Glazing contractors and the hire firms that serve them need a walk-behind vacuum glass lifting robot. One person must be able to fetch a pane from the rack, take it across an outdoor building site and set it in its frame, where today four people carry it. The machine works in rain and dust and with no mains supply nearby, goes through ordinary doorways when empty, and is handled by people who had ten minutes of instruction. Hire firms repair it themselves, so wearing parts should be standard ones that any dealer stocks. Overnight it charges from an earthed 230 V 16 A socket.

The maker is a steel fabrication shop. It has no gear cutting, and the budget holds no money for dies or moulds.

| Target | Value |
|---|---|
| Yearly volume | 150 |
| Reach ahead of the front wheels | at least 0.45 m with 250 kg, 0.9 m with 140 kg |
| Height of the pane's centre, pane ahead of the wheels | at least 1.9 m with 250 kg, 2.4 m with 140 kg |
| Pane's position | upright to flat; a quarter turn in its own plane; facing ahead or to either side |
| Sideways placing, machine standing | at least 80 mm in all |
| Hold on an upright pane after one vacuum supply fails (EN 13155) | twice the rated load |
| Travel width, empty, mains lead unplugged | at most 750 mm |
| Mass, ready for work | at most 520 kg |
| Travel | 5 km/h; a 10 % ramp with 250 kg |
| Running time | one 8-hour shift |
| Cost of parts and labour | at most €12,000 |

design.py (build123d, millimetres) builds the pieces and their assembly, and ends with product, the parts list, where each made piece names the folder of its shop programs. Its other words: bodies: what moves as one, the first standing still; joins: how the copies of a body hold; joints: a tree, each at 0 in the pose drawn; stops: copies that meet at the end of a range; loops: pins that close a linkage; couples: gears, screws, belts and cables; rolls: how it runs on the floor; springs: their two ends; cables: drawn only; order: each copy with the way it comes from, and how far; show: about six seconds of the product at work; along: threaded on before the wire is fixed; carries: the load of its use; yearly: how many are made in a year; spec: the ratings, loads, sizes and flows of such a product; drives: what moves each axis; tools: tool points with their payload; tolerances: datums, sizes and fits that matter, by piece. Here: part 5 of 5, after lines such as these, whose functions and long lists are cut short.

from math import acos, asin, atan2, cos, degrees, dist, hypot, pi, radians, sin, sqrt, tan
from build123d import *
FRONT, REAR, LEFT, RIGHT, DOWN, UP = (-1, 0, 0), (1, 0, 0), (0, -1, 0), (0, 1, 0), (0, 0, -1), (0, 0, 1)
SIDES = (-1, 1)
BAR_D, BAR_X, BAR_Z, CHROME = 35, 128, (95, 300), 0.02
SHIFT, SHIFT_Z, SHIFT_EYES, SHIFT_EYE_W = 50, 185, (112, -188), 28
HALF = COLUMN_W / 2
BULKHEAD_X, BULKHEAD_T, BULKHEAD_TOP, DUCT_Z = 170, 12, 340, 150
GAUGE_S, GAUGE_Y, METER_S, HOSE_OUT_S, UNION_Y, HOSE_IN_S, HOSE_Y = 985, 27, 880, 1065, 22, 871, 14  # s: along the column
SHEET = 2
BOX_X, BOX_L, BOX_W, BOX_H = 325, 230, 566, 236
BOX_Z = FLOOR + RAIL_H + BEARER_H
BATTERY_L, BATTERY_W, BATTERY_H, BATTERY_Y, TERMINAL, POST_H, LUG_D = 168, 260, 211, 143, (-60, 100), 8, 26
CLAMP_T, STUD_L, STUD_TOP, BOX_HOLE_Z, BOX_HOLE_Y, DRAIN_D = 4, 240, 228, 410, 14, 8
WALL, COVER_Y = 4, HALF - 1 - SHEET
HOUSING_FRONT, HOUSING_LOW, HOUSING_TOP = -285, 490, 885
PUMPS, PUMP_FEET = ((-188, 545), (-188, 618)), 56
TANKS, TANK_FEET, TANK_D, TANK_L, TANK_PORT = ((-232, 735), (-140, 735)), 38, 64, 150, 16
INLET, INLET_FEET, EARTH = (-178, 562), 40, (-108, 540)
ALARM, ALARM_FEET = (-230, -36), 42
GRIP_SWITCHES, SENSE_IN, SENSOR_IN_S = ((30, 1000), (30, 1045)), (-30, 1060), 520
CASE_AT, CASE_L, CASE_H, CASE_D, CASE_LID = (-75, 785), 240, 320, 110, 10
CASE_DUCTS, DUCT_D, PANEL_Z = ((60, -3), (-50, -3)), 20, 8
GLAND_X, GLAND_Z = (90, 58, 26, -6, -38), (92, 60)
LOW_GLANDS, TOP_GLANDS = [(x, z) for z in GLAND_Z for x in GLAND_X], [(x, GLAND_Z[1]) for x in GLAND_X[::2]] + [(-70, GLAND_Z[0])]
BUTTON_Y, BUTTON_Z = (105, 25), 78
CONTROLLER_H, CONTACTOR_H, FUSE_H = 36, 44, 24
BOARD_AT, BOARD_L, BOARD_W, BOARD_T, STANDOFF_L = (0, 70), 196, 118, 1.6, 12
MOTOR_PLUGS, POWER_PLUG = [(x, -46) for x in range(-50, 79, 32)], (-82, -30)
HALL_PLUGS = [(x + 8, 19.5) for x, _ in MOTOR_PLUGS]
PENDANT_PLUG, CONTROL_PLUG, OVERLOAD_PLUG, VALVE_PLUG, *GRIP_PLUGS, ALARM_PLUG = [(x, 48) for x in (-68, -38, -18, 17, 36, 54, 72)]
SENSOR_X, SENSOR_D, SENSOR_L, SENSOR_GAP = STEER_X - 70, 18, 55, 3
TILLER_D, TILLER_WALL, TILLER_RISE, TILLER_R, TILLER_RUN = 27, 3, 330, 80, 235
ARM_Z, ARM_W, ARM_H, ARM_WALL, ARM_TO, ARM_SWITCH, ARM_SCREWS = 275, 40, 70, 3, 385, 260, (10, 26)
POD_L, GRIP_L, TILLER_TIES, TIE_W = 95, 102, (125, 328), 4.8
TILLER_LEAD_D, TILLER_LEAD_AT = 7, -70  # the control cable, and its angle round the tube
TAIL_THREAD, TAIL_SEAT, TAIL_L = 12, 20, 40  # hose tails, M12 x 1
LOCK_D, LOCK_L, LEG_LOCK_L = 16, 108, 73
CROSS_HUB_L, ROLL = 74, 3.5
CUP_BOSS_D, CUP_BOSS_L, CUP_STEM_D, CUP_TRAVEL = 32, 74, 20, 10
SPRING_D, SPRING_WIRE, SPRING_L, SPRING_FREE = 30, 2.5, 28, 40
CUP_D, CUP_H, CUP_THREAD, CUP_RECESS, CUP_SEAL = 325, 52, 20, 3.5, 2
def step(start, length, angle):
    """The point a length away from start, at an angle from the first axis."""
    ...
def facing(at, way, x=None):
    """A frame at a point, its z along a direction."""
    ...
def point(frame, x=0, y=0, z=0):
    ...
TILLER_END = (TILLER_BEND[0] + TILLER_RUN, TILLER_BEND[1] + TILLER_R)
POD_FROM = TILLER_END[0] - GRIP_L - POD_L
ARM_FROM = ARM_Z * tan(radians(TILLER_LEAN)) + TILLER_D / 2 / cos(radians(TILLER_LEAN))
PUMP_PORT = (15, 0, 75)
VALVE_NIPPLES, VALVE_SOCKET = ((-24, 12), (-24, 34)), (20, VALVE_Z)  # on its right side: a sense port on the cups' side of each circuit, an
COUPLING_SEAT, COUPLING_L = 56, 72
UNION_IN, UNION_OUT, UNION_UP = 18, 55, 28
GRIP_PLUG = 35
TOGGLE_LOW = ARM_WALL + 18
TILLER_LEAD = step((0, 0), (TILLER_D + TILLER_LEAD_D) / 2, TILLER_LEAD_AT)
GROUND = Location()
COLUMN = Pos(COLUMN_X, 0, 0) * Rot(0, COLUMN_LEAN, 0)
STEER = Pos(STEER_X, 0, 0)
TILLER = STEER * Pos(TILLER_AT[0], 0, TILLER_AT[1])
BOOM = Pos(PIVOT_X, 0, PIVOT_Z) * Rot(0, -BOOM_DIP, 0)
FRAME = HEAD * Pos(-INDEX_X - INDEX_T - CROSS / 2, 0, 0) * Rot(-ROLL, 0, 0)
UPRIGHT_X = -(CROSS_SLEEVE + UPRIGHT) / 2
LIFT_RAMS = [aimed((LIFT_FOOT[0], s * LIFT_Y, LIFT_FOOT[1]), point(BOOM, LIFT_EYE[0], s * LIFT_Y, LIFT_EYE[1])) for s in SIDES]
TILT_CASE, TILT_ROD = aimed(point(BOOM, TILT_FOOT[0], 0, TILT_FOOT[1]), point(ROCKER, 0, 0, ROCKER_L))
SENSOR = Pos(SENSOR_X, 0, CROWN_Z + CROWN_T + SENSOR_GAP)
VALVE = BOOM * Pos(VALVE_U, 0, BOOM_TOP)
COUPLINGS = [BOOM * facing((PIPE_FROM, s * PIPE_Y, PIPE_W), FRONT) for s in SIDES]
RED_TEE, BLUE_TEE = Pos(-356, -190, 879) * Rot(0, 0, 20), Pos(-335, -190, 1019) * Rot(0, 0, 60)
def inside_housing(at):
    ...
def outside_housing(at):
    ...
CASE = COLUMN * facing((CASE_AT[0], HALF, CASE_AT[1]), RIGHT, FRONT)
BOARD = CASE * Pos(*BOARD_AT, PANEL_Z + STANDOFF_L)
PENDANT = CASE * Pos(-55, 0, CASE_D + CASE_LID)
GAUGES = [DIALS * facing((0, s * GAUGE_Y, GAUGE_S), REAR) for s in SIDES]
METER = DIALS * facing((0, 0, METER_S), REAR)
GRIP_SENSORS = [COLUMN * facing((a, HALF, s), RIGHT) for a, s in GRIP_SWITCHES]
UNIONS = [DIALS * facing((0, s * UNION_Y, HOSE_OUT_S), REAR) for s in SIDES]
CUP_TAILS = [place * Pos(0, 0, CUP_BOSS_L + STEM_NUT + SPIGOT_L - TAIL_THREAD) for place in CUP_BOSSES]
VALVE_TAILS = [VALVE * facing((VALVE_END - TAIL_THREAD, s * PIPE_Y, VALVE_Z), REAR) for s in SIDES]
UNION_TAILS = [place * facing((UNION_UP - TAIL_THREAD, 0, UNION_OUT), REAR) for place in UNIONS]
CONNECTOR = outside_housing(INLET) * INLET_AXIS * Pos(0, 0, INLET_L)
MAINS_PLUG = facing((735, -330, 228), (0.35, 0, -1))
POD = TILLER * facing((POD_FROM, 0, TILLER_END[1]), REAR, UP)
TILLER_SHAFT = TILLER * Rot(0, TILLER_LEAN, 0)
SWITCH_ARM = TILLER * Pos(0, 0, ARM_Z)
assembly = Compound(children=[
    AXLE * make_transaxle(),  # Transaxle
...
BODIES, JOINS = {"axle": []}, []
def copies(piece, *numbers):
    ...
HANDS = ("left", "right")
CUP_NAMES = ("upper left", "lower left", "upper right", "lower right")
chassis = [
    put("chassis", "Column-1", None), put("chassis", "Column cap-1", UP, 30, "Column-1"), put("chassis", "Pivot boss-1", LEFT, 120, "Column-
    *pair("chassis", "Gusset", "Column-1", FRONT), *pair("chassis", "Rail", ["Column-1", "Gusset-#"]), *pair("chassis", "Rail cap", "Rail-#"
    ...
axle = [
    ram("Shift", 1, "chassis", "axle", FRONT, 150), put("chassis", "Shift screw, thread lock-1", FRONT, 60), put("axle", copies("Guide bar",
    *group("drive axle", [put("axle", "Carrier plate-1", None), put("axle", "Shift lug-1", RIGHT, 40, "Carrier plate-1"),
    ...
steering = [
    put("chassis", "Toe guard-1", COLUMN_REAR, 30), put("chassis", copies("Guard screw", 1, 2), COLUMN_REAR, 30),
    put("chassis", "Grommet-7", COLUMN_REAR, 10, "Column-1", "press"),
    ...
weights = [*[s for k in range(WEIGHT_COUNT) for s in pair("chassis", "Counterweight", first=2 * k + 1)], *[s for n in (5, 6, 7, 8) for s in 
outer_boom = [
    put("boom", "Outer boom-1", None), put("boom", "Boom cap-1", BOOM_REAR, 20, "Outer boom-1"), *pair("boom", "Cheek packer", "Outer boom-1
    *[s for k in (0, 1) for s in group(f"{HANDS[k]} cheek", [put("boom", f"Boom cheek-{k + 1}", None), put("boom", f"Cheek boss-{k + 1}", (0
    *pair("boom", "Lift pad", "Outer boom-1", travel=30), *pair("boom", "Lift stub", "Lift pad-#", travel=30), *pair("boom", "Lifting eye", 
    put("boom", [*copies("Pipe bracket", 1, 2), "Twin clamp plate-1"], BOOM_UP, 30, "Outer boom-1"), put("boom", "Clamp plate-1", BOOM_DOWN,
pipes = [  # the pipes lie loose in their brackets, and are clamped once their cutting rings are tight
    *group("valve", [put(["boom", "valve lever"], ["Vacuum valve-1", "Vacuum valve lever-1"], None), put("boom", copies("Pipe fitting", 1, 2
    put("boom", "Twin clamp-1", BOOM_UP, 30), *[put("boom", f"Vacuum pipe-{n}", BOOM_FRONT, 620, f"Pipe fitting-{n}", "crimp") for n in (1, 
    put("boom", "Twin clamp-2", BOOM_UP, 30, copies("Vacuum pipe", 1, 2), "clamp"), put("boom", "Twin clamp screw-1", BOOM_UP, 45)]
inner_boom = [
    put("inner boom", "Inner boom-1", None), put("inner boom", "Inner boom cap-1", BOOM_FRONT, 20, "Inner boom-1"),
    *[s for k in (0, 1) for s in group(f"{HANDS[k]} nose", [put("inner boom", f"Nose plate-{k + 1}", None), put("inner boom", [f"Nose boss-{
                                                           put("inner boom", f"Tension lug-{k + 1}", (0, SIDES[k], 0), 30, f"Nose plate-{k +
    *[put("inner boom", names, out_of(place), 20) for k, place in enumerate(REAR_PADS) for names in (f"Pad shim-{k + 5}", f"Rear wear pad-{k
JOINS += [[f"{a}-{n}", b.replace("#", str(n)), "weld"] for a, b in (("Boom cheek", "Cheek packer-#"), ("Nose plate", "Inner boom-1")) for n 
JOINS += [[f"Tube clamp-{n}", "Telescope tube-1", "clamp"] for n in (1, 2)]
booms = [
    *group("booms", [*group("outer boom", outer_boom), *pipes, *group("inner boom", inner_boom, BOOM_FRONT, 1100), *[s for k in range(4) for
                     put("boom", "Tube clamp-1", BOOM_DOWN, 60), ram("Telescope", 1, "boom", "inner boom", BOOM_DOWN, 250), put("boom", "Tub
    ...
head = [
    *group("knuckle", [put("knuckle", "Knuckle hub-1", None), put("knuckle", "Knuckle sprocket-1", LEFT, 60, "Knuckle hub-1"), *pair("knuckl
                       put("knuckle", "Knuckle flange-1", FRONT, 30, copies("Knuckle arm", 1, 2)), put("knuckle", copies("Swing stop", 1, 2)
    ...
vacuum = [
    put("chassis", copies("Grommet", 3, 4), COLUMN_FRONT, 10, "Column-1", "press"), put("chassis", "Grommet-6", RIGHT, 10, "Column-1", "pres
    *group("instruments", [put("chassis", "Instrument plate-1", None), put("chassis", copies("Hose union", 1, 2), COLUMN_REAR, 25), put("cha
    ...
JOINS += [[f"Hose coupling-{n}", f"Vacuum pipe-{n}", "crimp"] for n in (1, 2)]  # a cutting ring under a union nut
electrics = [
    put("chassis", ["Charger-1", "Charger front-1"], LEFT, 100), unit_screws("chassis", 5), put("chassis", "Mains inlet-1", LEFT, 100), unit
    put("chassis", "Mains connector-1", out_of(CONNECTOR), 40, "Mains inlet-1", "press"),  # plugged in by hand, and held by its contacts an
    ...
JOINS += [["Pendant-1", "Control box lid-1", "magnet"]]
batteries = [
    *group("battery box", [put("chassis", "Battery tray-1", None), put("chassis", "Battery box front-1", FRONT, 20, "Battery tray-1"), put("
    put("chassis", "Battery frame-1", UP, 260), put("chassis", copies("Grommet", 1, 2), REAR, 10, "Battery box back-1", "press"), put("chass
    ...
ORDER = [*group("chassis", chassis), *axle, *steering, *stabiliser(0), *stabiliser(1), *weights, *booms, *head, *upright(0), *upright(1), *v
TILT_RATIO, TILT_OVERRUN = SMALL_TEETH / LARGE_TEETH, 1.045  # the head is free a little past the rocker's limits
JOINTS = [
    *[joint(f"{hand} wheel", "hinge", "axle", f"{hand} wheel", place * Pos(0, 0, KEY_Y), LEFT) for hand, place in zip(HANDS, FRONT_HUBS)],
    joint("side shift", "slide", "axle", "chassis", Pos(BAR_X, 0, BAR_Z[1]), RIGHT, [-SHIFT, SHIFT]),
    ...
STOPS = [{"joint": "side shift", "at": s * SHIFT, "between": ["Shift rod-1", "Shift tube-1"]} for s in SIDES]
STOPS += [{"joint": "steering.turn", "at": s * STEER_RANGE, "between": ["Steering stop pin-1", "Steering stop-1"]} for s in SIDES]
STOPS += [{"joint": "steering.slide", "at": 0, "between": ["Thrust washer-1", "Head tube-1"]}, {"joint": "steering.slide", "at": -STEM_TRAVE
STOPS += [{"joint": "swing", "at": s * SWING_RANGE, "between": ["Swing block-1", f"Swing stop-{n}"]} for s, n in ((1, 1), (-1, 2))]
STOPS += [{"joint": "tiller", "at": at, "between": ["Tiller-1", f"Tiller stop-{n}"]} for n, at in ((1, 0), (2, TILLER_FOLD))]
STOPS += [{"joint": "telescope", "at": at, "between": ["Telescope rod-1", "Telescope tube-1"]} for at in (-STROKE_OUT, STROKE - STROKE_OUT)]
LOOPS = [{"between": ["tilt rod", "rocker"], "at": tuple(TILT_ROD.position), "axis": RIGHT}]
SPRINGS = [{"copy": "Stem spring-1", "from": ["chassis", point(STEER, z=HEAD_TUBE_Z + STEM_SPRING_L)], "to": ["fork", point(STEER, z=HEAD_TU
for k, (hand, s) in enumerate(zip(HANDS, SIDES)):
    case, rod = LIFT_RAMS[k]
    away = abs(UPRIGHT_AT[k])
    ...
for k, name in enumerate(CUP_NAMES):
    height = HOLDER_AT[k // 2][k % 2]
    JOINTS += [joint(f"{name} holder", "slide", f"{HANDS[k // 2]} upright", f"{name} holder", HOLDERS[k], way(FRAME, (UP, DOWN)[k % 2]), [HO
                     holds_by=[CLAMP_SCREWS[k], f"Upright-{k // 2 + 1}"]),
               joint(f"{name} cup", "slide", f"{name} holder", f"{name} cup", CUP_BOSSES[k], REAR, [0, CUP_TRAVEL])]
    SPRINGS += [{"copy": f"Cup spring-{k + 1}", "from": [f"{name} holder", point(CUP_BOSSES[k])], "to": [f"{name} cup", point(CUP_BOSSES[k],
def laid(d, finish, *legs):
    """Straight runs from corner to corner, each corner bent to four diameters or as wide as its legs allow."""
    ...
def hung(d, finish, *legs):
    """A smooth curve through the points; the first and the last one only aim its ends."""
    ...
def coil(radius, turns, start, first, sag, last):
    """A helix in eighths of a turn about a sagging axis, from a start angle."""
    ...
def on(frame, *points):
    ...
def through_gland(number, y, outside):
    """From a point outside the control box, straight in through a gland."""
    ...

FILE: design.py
def on_board(plug, z):
    """From a height in the control box down into a plug of the driver board."""
    x, y = BOARD_AT[0] + plug[0], BOARD_AT[1] + plug[1]
    return on(CASE, (x, y, z), (x, y, PANEL_Z + STANDOFF_L + BOARD_T))


def in_tail(body, place):
    """From its seat in a hose tail out to the ferrule's mouth."""
    return (body, place, (0, 0, 0), (0, 0, TAIL_SEAT), (0, 0, TAIL_L + 5))


def backward(leg):
    return (*leg[:2], *leg[:1:-1])


def at_cup(k):
    return in_tail(f"{CUP_NAMES[k]} cup", CUP_TAILS[k])


def from_valve(at, lane, offset):
    """From the valve's right side, past the boom's pivot, and into the column."""
    a, s = SENSE_IN[0] + offset[0], SENSE_IN[1] + offset[1]
    return [("boom", VALVE, (at[0], 48, at[1]), (at[0], lane, at[1])), ("boom", BOOM, (at[0] - 10, lane, 40)), on(COLUMN, (a, lane, 1150), (a, lane, s), (a, 20, s))]


RUBBER, RED_HOSE, BLUE_HOSE, RED_WIRE = "black rubber", "#b01e32 plastic", "#2c4666 plastic", "red plastic"
TERMINAL_X, TERMINAL_Z = BOX_X + TERMINAL[0], BOX_Z + SHEET + BATTERY_H + POST_H + 4.5
LANE = HALF + 11  # between the right gusset and the right lift actuator
FUSE_TOP, CONTROLLER_TOP, CONTACTOR_TOP = [PANEL_Z + WALL + height + 6 for height in (FUSE_H, CONTROLLER_H, CONTACTOR_H)]
BUTTON_END, PORT_Y = 34 - CASE_L / 2, WALL - HALF + TANK_D / 2 + 2
OUTER, INNER = GLAND_Z
TEE_RUN = [(0, 0, z) for z in (48, 24, 0, -24, -48)]
IN_DUCT = [step(CASE_DUCTS[1], 4, a) for a in (270, 30, 150)]
ALARM_LANES = [(CASE_DUCTS[0][0], CASE_DUCTS[0][1] + s * 4.5) for s in SIDES]

# Rails
#   230 V 2 A: mains plug - connector - inlet - charger with its own fuse, three cores of 1.5 mm2; the earth core also goes to a screw of its own on the chassis
#   24 V battery rail, 110 A peak: two 12 V 80 Ah batteries in series, a fuse of 125 A on the plus post, 16 mm2 to the fuse block's stud, gland 2; only the charger hangs on it, 8 A through 15 A, gland 7
#   24 V switched bus: stud - isolator - fuse block; with the isolator off, everything but the charger is dead
#     drive rail, 100 A: main contactor - traction controller (110 A peak) and, fused 40 A, the driver board's J1, three cores of 2.5 mm2 a pole
#     control rail, 3 A: battery meter, and stop button - driver board's J8 - pendant's stop button - contactor's coil; after a stop or switching on, the coil waits for the pendant's start button
#     one rail of 5 A for each pump, and one of 3 A for the alarm; a stop leaves these three live
#   0 V: minus post - traction controller - driver board, and the negative bus of the fuse block, gland 4
# Consumers
#   traction motor 45 A, 110 A peak: traction controller, two single cores of 10 mm2, glands 3 and 8; its brake 1.2 A: the controller's brake output, 2 x 1 mm2, gland 10
#   throttle, speed switch and both belly buttons, which drive it forward for a moment and stop it: traction controller's inputs, eight cores, gland 5
#   actuators: a fused channel each on the driver board, with two reversing relays, a pulsed transistor and a shunt, 2 x 2.5 mm2 and four Hall cores, the latter in J14 to J18; their limit switches lie inside, in the motor's leads
#     tilt 13 A: J2, gland 11; telescope 10 A: J3, gland 12; shift 4 A: J4, gland 9; lift 10 A each: J5 and J6, glands 6 and 1
#     one axis runs at a time, ramped, at full or a tenth of its speed, and limited to 1.2 times its current; a channel that fails drops the contactor
#     the lift actuators are kept in step by their Hall counts, and both stop if they get 1 mm apart
#   pendant: J7, fourteen cores on a coiled lead that pulls out to 5 m, gland 14
#   overload switch: J9, three cores through the column; while it is open, the machine only creeps, draws the boom in, or takes back the move that opened it
#   pumps 1.7 A each: their own vacuum switches on the tanks, two cores
#   low vacuum switches, on the cups' side of the valve: J11 and J12, gland 13; the valve's contacts: J10; with the valve open, the arm only lowers unless both circuits have -60 kPa
#   signal plugs: Hall leads 2 x 2 ways, overload switch 1 x 3, vacuum switches 1 x 4, valve 1 x 5, so that none goes into a socket of another kind
#   alarm: its fuse, and from J13 by plain copper the second contacts of valve and switches; with the valve open it sounds, on its own cell if need be, when either circuit or its supply fails
CABLES = [
    # Batteries and charging
    laid(9, RUBBER, on(GROUND, (TERMINAL_X, LUG_D / 2 - BATTERY_Y - TERMINAL[1], TERMINAL_Z), (TERMINAL_X, -110, TERMINAL_Z), (243, -70, TERMINAL_Z), (243, 70, TERMINAL_Z), (TERMINAL_X, 110, TERMINAL_Z),
                       (TERMINAL_X, BATTERY_Y + TERMINAL[1] - LUG_D / 2, TERMINAL_Z))),
    laid(9, RED_WIRE, on(GROUND, (*step((TERMINAL_X, BATTERY_Y - TERMINAL[1]), LUG_D / 2, -43), TERMINAL_Z), (305, 6, TERMINAL_Z), (335, 6, TERMINAL_Z), (385, 6, BOX_HOLE_Z), (405, 6, BOX_HOLE_Z), (428, BOX_HOLE_Y, BOX_HOLE_Z),
                         (470, BOX_HOLE_Y, BOX_HOLE_Z), (560, LANE, 410), (680, LANE, 410)), through_gland(2, -122, -300), on(CASE, (GLAND_X[1], -122, FUSE_TOP))),
    laid(9, RUBBER, on(GROUND, (*step((TERMINAL_X, TERMINAL[1] - BATTERY_Y), LUG_D / 2, 43), TERMINAL_Z), (305, -6, TERMINAL_Z), (335, -6, TERMINAL_Z), (385, -6, BOX_HOLE_Z), (405, -6, BOX_HOLE_Z), (428, -BOX_HOLE_Y, BOX_HOLE_Z),
                       (470, -BOX_HOLE_Y, BOX_HOLE_Z), (580, LANE, 385), (710, LANE, 385)), through_gland(4, -88, -310), on(CASE, (GLAND_X[3], -88, CONTROLLER_TOP))),
    laid(6, RUBBER, on(COLUMN, (-216, -66, 626), (-216, -66, 612), (-236, -66, 575), (-236, -66, 500), (-272, -62, 450), (-272, LANE, 450), (-200, LANE, 450)),
         through_gland(7, -138, -280), on(CASE, (GLAND_X[1], -138, FUSE_TOP))),
    laid(7, RUBBER, on(COLUMN, (-198, -80, 595), (-198, -80, 626))),
    laid(3, "#7fae3c plastic", on(outside_housing(EARTH), (-30, 0, 8), (-14, 0, 2), (-4.5, 0, 1.6))),
    hung(8, RUBBER, on(CONNECTOR, (0, 0, 90), (0, 0, 108)), on(GROUND, (718, -175, 330), (728, -195, 260), (712, -205, 200), (660, -215, 165), (585, -225, 185), (520, -235, 245), (495, -245, 315), (520, -255, 365),
                                                              (575, -268, 380), (635, -290, 356), (690, -315, 298)), ("mains plug", MAINS_PLUG, (0, 0, 0), (0, 0, 40), (0, 0, 60))),
    # Inside the control box
    laid(7, RED_WIRE, on(CASE, (44, -122, FUSE_TOP), (44, -122, 74), (44, -10, 74), (-40, 29, BUTTON_Z), (BUTTON_END, 29, BUTTON_Z))),
    laid(7, RED_WIRE, on(CASE, (BUTTON_END, 20, BUTTON_Z), (-44, 20, BUTTON_Z), (34, -14, 84), (34, -122, 84), (34, -122, FUSE_TOP))),
    laid(7, RED_WIRE, on(CASE, (14, -134, FUSE_TOP), (14, -134, 76), (-58, -54, 95), (-58, -54, CONTACTOR_TOP))),
    laid(7, RED_WIRE, on(CASE, (-58, -86, CONTACTOR_TOP), (-58, -86, 90), (8, -68, 82), (8, -68, CONTROLLER_TOP))),
    laid(5, RED_WIRE, on(CASE, (-78, -54, CONTACTOR_TOP), (-78, -54, 94)), on_board((POWER_PLUG[0], POWER_PLUG[1] + 3), 94)),
    laid(5, RUBBER, on(CASE, (8, -32, CONTROLLER_TOP), (8, -32, 73)), on_board((POWER_PLUG[0], POWER_PLUG[1] - 3), 62)),
    laid(4, RUBBER, on(CASE, (20, -119, FUSE_TOP), (20, -119, 74), (8, -92, 74), (8, -92, CONTROLLER_TOP))),
    laid(4, RUBBER, on(CASE, (70, -122, FUSE_TOP), (70, -122, 102), (70, 60, 102), (-50, 109, 82), (BUTTON_END, 109, 82))),
    laid(4, RUBBER, on(CASE, (BUTTON_END, 101, BUTTON_Z), (-60, 101, BUTTON_Z)), on_board((CONTROL_PLUG[0] - 3, CONTROL_PLUG[1]), BUTTON_Z)),
    laid(4, RUBBER, on(CASE, (-78, -84, CONTACTOR_TOP), (-78, -84, 102), (-72, 60, 102)), on_board(CONTROL_PLUG, 102)),
    laid(3, RUBBER, on(CASE, (-12, -30, CONTROLLER_TOP), (-12, -30, 68)), on_board((CONTROL_PLUG[0] + 3, CONTROL_PLUG[1]), 68)),
    laid(4, RUBBER, on(CASE, (40, -134, FUSE_TOP), (40, -134, 68), (36, -40, 68), (*IN_DUCT[0], 66), (*IN_DUCT[0], -HALF)), on(COLUMN, (30, 0, METER_S)), on(METER, (0, 0, -8))),
    # Pumps and alarm
    *[laid(4, RUBBER, on(CASE, (52 + 14 * k, -134, FUSE_TOP), (52 + 14 * k, -134, 62), (57 + 6 * k, -3, 62), (57 + 6 * k, -3, -22)),
           on(COLUMN, (a - TANK_PORT, 28, 800 + 20 * k), (a - TANK_PORT, 28, 878), (a - TANK_PORT, PORT_Y, 878), (a - TANK_PORT, PORT_Y, s + TANK_L / 2 + 44))) for k, (a, s) in enumerate(TANKS[::-1])],
    *[laid(4, RUBBER, on(COLUMN, (a - TANK_PORT, PORT_Y + 12, s + TANK_L / 2 + 20), (a - TANK_PORT, 40, s + TANK_L / 2 + 20), (-252, 40, 690 + 60 * k), (-252, 40, pump[1] + 8), (-252, 10, pump[1] + 8), (-234, 10, pump[1] + 8)))
      for k, ((a, s), pump) in enumerate(zip(TANKS, PUMPS))],
    *[laid(3, RUBBER, start, on(CASE, (*lane, 52), (*lane, -14)), on(COLUMN, (-190, 36, 800 + 8 * s), (ALARM[0] + 2 * s, 20, 845), (ALARM[0] + 2 * s, ALARM[1], 860), (ALARM[0] + 2 * s, ALARM[1], HOUSING_TOP + WALL)))
      for s, lane, start in zip(SIDES, ALARM_LANES, (on(CASE, (78, -122, FUSE_TOP), (78, -122, 66), (74, -24, 66)), backward(on_board(ALARM_PLUG, 52))))],
    # Traction motor and actuators
    *[laid(7, finish, ("axle", GROUND, (54, y, 325), (92, y, 325), (92, y, 240)), on(GROUND, (92, y, DUCT_Z - 4), (400, y, DUCT_Z - 4), (473, y, 105), (545, y, 120), (585, y + 28, z - 50), (640, LANE, z), (720, LANE, z)),
           through_gland(gland, -88 - back, -330 - back), on(CASE, *last, (x, -88, CONTROLLER_TOP)))
      for y, z, gland, back, last, x, finish in ((-14, 350, 3, 0, [], GLAND_X[2], RED_WIRE), (-6, 338, 8, 30, [(GLAND_X[2], -104, 82), (GLAND_X[2] + 24, -88, 82)], GLAND_X[2] + 24, RUBBER))],
    laid(6, RUBBER, ("axle", GROUND, (47.5, -80, 325), (82, -80, 325), (82, -60, 240)), on(GROUND, (82, -10, DUCT_Z + 6), (400, -10, DUCT_Z + 6), (473, -10, 116), (538, -10, 130), (580, 18, 312), (640, LANE, 364), (730, LANE, 364)),
         on(CASE, (16, -250, 30), (GLAND_X[4], -212, 40)), through_gland(10, -128, -212), on(CASE, (-12, -112, 74), (-12, -92, 74), (-12, -92, CONTROLLER_TOP))),
    laid(9, RUBBER, on(GROUND, (BAR_X - 26, 0, SHIFT_Z + 62), (72, 10, SHIFT_Z + 62), (82, 10, DUCT_Z), (400, 10, DUCT_Z), (473, 10, 115), (535, 10, 130), (575, 34, 280), (630, LANE, 320), (760, LANE, 320)),
         through_gland(9, -135, -370), on(CASE, (-22, -100, INNER + 4), (-22, -30, INNER)), on_board(MOTOR_PLUGS[2], INNER)),
    laid(9, RUBBER, ("left lift case", LIFT_RAMS[0][0], (70, 0, 350), (70, 0, 385)), on(GROUND, (612, -50, 505), (625, 20, 480), (642, LANE + 2, 450), (720, 105, 440)), through_gland(6, -20, -240), on_board(MOTOR_PLUGS[3], INNER)),
    laid(9, RUBBER, ("right lift case", LIFT_RAMS[1][0], (70, 0, 350), (70, 0, 395), (145, 0, 395)), on(GROUND, (668, 125, 400), (728, 142, 400)), through_gland(1, -20, -240), on_board(MOTOR_PLUGS[4], OUTER)),
    laid(10, RUBBER, ("boom", BOOM, (-222, 0, -57), (-222, 0, -100)), on(GROUND, (872, 55, 1030), (915, 78, 968), (1075, 110, 960), (1075, 150, 1085)), through_gland(12, 110, 290),
         on(CASE, (-16, 80, INNER)), on_board(MOTOR_PLUGS[1], INNER)),
    laid(10, RUBBER, ("tilt case", TILT_CASE, (44, -18, 312), (44, -18, 348), (44, -88, 348)), ("inner boom", BOOM, (-695, -88, 366), (-695, -59, 298), (-1110, -59, 298), (-1125, -68, 200)),
         ("boom", BOOM, (-1040, -68, 160), (-985, -61, 190), (-915, -61, 190), (-850, -61, 168), (-740, -61, 191), (-660, -61, 191), (-520, -61, 194), (-460, -61, 194), (-400, -66, 198), (-352, -78, 165), (-348, -78, 89),
          (-335, 76, 89), (-240, 76, 15), (-30, 95, 15)), on(GROUND, (1060, 125, 1125)), through_gland(11, 110, 290), on(CASE, (20, 100, OUTER), (-48, 90, OUTER)), on_board(MOTOR_PLUGS[0], OUTER)),
    *[laid(4, RUBBER, backward(on_board((motor[0], motor[1] + 4), 48)), on_board(hall, 48)) for motor, hall in zip(MOTOR_PLUGS, HALL_PLUGS)],  # the Hall cores leave each lead's sheath at its motor plug
    # Controls
    laid(TILLER_LEAD_D, RUBBER, ("tiller", TILLER, (POD_FROM, -6, TILLER_END[1] - 18), (122, -12, 376)), ("tiller", TILLER_SHAFT, (*TILLER_LEAD, TILLER_TIES[1] + 25), (*TILLER_LEAD, TILLER_TIES[0] - 15)), ("tiller", TILLER, (8, -44, 75)),
         ("fork", STEER, (-10, -55, 670)), on(GROUND, (1140, -48, 610), (1060, -42, 602), (1060, 85, 602), (940, 142, 572)), through_gland(5, -120, -215), on(CASE, (-4, -45, OUTER), (-4, -45, CONTROLLER_TOP))),
    laid(4, RUBBER, ("tiller", SWITCH_ARM, (ARM_TO - 44, 0, 0), (ARM_FROM + 43, 3, 0), (ARM_FROM + 43, 3, -60), (ARM_FROM + 43, 30, -60), (ARM_FROM + 43, 30, 70), (ARM_FROM + 50, 8, 100), (POD_FROM, 6, TILLER_END[1] - ARM_Z - 18))),
    laid(4, RUBBER, ("tiller", SWITCH_ARM, (ARM_SWITCH, 0, ARM_H / 2 - TOGGLE_LOW), (ARM_SWITCH, -6, -8), (ARM_FROM + 37, -3, -8), (ARM_FROM + 37, -3, -60), (ARM_FROM + 37, 30, -60), (ARM_FROM + 37, 30, 70), (ARM_FROM + 44, 14, 104),
                     (POD_FROM, 14, TILLER_END[1] - ARM_Z - 16))),
    laid(3, RUBBER, ("tiller", POD, (0, 0, POD_L + GRIP_L - GRIP_PLUG), (4, 0, POD_L / 2), (-TILLER_D / 2, 0, POD_L / 2))),
    hung(7, RUBBER, on(PENDANT, (0, -110, 21), (0, -130, 21), (4, -160, 22), (30, -184, 28), (62, -176, 36)), on(COLUMN, *coil(28, 24, 0, (-112, 212, 665), (-112, 212, 795), (-112, 212, 925))),
         on(CASE, (30, 190, 150), (-5, 235, 122), (-48, 236, 98), (TOP_GLANDS[3][0], 200, OUTER), (TOP_GLANDS[3][0], 145, OUTER)), on_board(PENDANT_PLUG, INNER), on(BOARD, (*PENDANT_PLUG, 0))),
    laid(5, RUBBER, on(SENSOR, (0, 0, SENSOR_L)), on(GROUND, (SENSOR_X, 0, 465)), on(COLUMN, (120, 0, SENSOR_IN_S), (20, 0, SENSOR_IN_S), (0, 0, 700)), on(CASE, (*IN_DUCT[1], -HALF), (*IN_DUCT[1], 48)), on_board(OVERLOAD_PLUG, 48)),
    laid(4, RUBBER, *from_valve(VALVE_SOCKET, 84, (0, -4)), on(COLUMN, (-30, 0, 1000)), on(CASE, (*IN_DUCT[2], -HALF), (*IN_DUCT[2], 55)), on_board(VALVE_PLUG, 55)),
    *[laid(4, RUBBER, on(place, (0, 0, 44), (0, 0, 75 + 6 * k)), on(CASE, (GLAND_X[4] + 3 * s, 225, INNER), (GLAND_X[4] + 3 * s, 138 - 6 * k, INNER)), on_board(plug, INNER))
      for k, (s, place, plug) in enumerate(zip(SIDES, GRIP_SENSORS, GRIP_PLUGS))],
    # Vacuum, blue circuit on the left and red on the right: pump - check valve - tank - filter - union - valve - pipe - coiled hose - tee - two cups
    # Gauge and low vacuum switch hang on a sense hose from the cups' side of the valve; the hoses inside column and housing end in push-in ports
    *[laid(6, RUBBER, on(inside_housing(pump) * facing(PUMP_PORT, FRONT), (0, 0, 40), (0, 0, 64)), on(COLUMN, *jog, (a, 43, s), (a, WALL - HALF + TANK_D + 2, s)))
      for (a, s), pump, jog in zip(TANKS, PUMPS, ([(-139, 43, 595), (TANKS[0][0], 43, 680)], []))],
    *[laid(8, finish, on(COLUMN, (a + TANK_PORT, PORT_Y, s + TANK_L / 2 + 34), (a + TANK_PORT, PORT_Y, HOSE_IN_S), *jog, (-40, y * HOSE_Y, HOSE_IN_S), (20, y * UNION_Y, HOSE_OUT_S)), on(union, (0, 0, -UNION_IN)))
      for (a, s), y, jog, union, finish in zip(TANKS[::-1], SIDES, ([], [(-165, HOSE_Y, HOSE_IN_S)]), UNIONS, (BLUE_HOSE, RED_HOSE))],
    *[laid(4, finish, *from_valve(at, 72 + 5 * k, (4 * s, 2)), on(gauge, (0, 0, -45), (0, 0, -8))) for k, (s, at, gauge, finish) in enumerate(zip(SIDES, VALVE_NIPPLES, GAUGES, (BLUE_HOSE, RED_HOSE)))],
    *[laid(4, RUBBER, on(gauge, (3, 0, -8), (3, 0, -35)), on(place, (0, 0, -30), (0, 0, -8))) for gauge, place in zip(GAUGES, GRIP_SENSORS)],
    *[hung(12, RUBBER, in_tail("chassis", low), on(GROUND, *loop[:3]), ("boom", GROUND, *loop[3:]), backward(in_tail("boom", high)))
      for low, high, loop in zip(UNION_TAILS, VALVE_TAILS, ([(1230, -22, 1116), (1320, -22, 1148), (1480, -22, 1180), (1540, -22, 1238), (1490, -22, 1300), (1354, -22, 1362), (1240, -22, 1415)],
                                                            [(1218, 22, 1116), (1281, 22, 1153), (1358, 22, 1201), (1395, 22, 1264), (1345, 22, 1334), (1240, 22, 1405)]))],
    hung(9, BLUE_HOSE, ("boom", COUPLINGS[0], (0, 0, 0), (0, 0, COUPLING_SEAT), (0, 0, COUPLING_L + 5)), ("boom", BOOM, (-785, -45, 236), (-830, -78, 205)), ("inner boom", BOOM, *coil(32, 8.6, 300, (-868, -108, 150), (-1015, -106, 78), (-1152, -94, 171)),
                                                                                                                          (-1200, -55, 222), (-1228, -5, 236), (-1252, 48, 208), (-1280, 80, 160), (-1305, 92, 85)),
         ("crossbar", GROUND, (-240, 70, 1085), (-262, -20, 1025)), ("blue tee", BLUE_TEE, (90, 0, 0), (30, 0, 0), (8, 0, 0), (0, 0, 0))),
    hung(9, RED_HOSE, ("boom", COUPLINGS[1], (0, 0, 0), (0, 0, COUPLING_SEAT), (0, 0, COUPLING_L + 5)), ("boom", BOOM, (-820, 36, 240), (-890, 64, 205), (-960, 76, 110)),
         ("inner boom", GROUND, *coil(27, 9.75, 330, (58, 50, 1146), (-95, -25, 945), (-215, -128, 941))), ("crossbar", GROUND, (-270, -156, 901)), ("red tee", RED_TEE, (52, 0, 2), (30, 0, 0), (8, 0, 0), (0, 0, 0))),
    hung(12, BLUE_HOSE, at_cup(0), ("crossbar", GROUND, (-450, -260, 1495), (-428, -250, 1430), (-392, -225, 1323), (-361, -205, 1220), (-340, -193, 1120)), ("blue tee", BLUE_TEE, *TEE_RUN),
         ("crossbar", GROUND, (-334, -161, 875), (-345, -90, 828), (-362, 50, 838), (-379, 220, 890), (-404, 380, 948), (-438, 470, 992)), backward(at_cup(3))),
    hung(12, RED_HOSE, at_cup(2), ("crossbar", GROUND, (-430, 482, 1438), (-377, 330, 1389), (-345, 130, 1335), (-345, -40, 1305), (-348, -140, 1195), (-358, -180, 1049)), ("red tee", RED_TEE, *TEE_RUN),
         ("crossbar", GROUND, (-359, -191, 735), (-363, -206, 688), (-370, -244, 672), (-378, -281, 688), (-388, -295, 735), (-413, -296, 800), (-448, -302, 862)), backward(at_cup(1)))]

PAYLOAD = 250  # with the boom in; 140 at 0.9 m ahead of the wheels, but with the boom right out that opens the overload switch
PAYLOAD_N = round(PAYLOAD * 9.8)
PANE = point(FRAME, UPRIGHT_X - CUP_BOSS_L / 2 - SPRING_L - CUP_H)  # on the spindle's axis, in the plane of the cups' lips
product = {
    "name": "Walk-behind vacuum glass lifting robot, 250 kg, for outdoor building sites",
    "yearly": 150,

    "pieces": PIECES,
    "bodies": BODIES,
    "joins": JOINS,
    "joints": JOINTS,
    "stops": STOPS,
    "loops": LOOPS,
    "couples": [{"follows": "tilt", "drive": "tilt rocker", "between": ["Knuckle sprocket-1", "Rocker sprocket-1"], "belt": "Tilt chain-1"}],  # the head tilts 13/8 as far as the rocker: 42 deg back, 86 forward
    "springs": SPRINGS,
    "rolls": {"along": FRONT, "wheels": [[f"{hand} {wheel}", f"{tyre}-{k + 1}"] for wheel, tyre in (("wheel", "Front tyre"), ("rear wheel", "Rear tyre")) for k, hand in enumerate(HANDS)]},
    "drives": [  # an actuator's brake is its self-locking screw, and its speed is that without load
        *[{"joint": f"{hand} wheel", "by": ["Transaxle-1", f"Half shaft-{k + 1}"], "rated": 48, "peak": 130, "speed": 400, "brake": True} for k, hand in enumerate(HANDS)],
        {"joint": "side shift", "by": ["Shift motor-1", "Shift rod-1"], "rated": 3000, "peak": 3600, "speed": 8, "brake": True},
        {"joint": "lift", "by": ["Lift motor-1", "Lift rod-1"], "rated": 8600, "peak": 10300, "speed": 1.5, "brake": True},  # both actuators, on a lever of 430 mm that shortens to 250 at the top
        {"joint": "telescope", "by": ["Telescope motor-1", "Telescope rod-1"], "rated": 6800, "peak": 8100, "speed": 13, "brake": True},
        {"joint": "tilt rocker", "by": ["Tilt motor-1", "Tilt rod-1"], "rated": 3130, "peak": 3750, "speed": 2, "brake": True}],  # on a lever of 209 mm that shortens to 144 with the cups down
    "tools": [{"on": "Crossbar hub-1", "at": PANE, "payload_kg": PAYLOAD}],
    "tolerances": {"together": [["Swing block", "Spindle"]]},
    "cables": CABLES,
    "order": ORDER,
    "show": [
        {"move": {"roll": 400}, "seconds": 1},
        {"move": {"telescope": 120, "rotation": ROLL, "swing lock": LOCK_L + 5}, "seconds": 0.6},
        {"move": {"lift": 40, "tilt rocker": -40 * TILT_RATIO}, "seconds": 1.3},
        {"move": {"telescope": 400, "side shift": 45, "rotation": ROLL + 90}, "seconds": 1.2},
        {"move": {"swing": 45}, "seconds": 0.6},
        {"move": {"lift": 0, "tilt rocker": 0, "telescope": 0, "side shift": 0, "rotation": 0, "swing": 0}, "seconds": 1.4},
        {"move": {"steering.turn": 35, "swing lock": 0}, "seconds": 0.6}],
    "carries": [{"on": copies("Suction cup plate", 1, 2, 3, 4), "newtons": PAYLOAD_N}],
    "spec": {"grams": 520000, "volts": 24,
             "loads": [{"on": f"Suction cup plate-{n}", "newtons": PAYLOAD_N / 2, "way": DOWN} for n in (1, 4)],  # one circuit alone
             "flows": [{"of": "air", "bar": 0.75, "in": point(place, z=COUPLING_L - 4), "out": point(tail, z=TAIL_L - 4), "open": {"vacuum valve": 0}, "shut": {"vacuum valve": 90}, "bore": 6}
                       for place, tail in zip(COUPLINGS, VALVE_TAILS)]},  # the rigid stretch of each circuit; the rest is hose and bought units
}
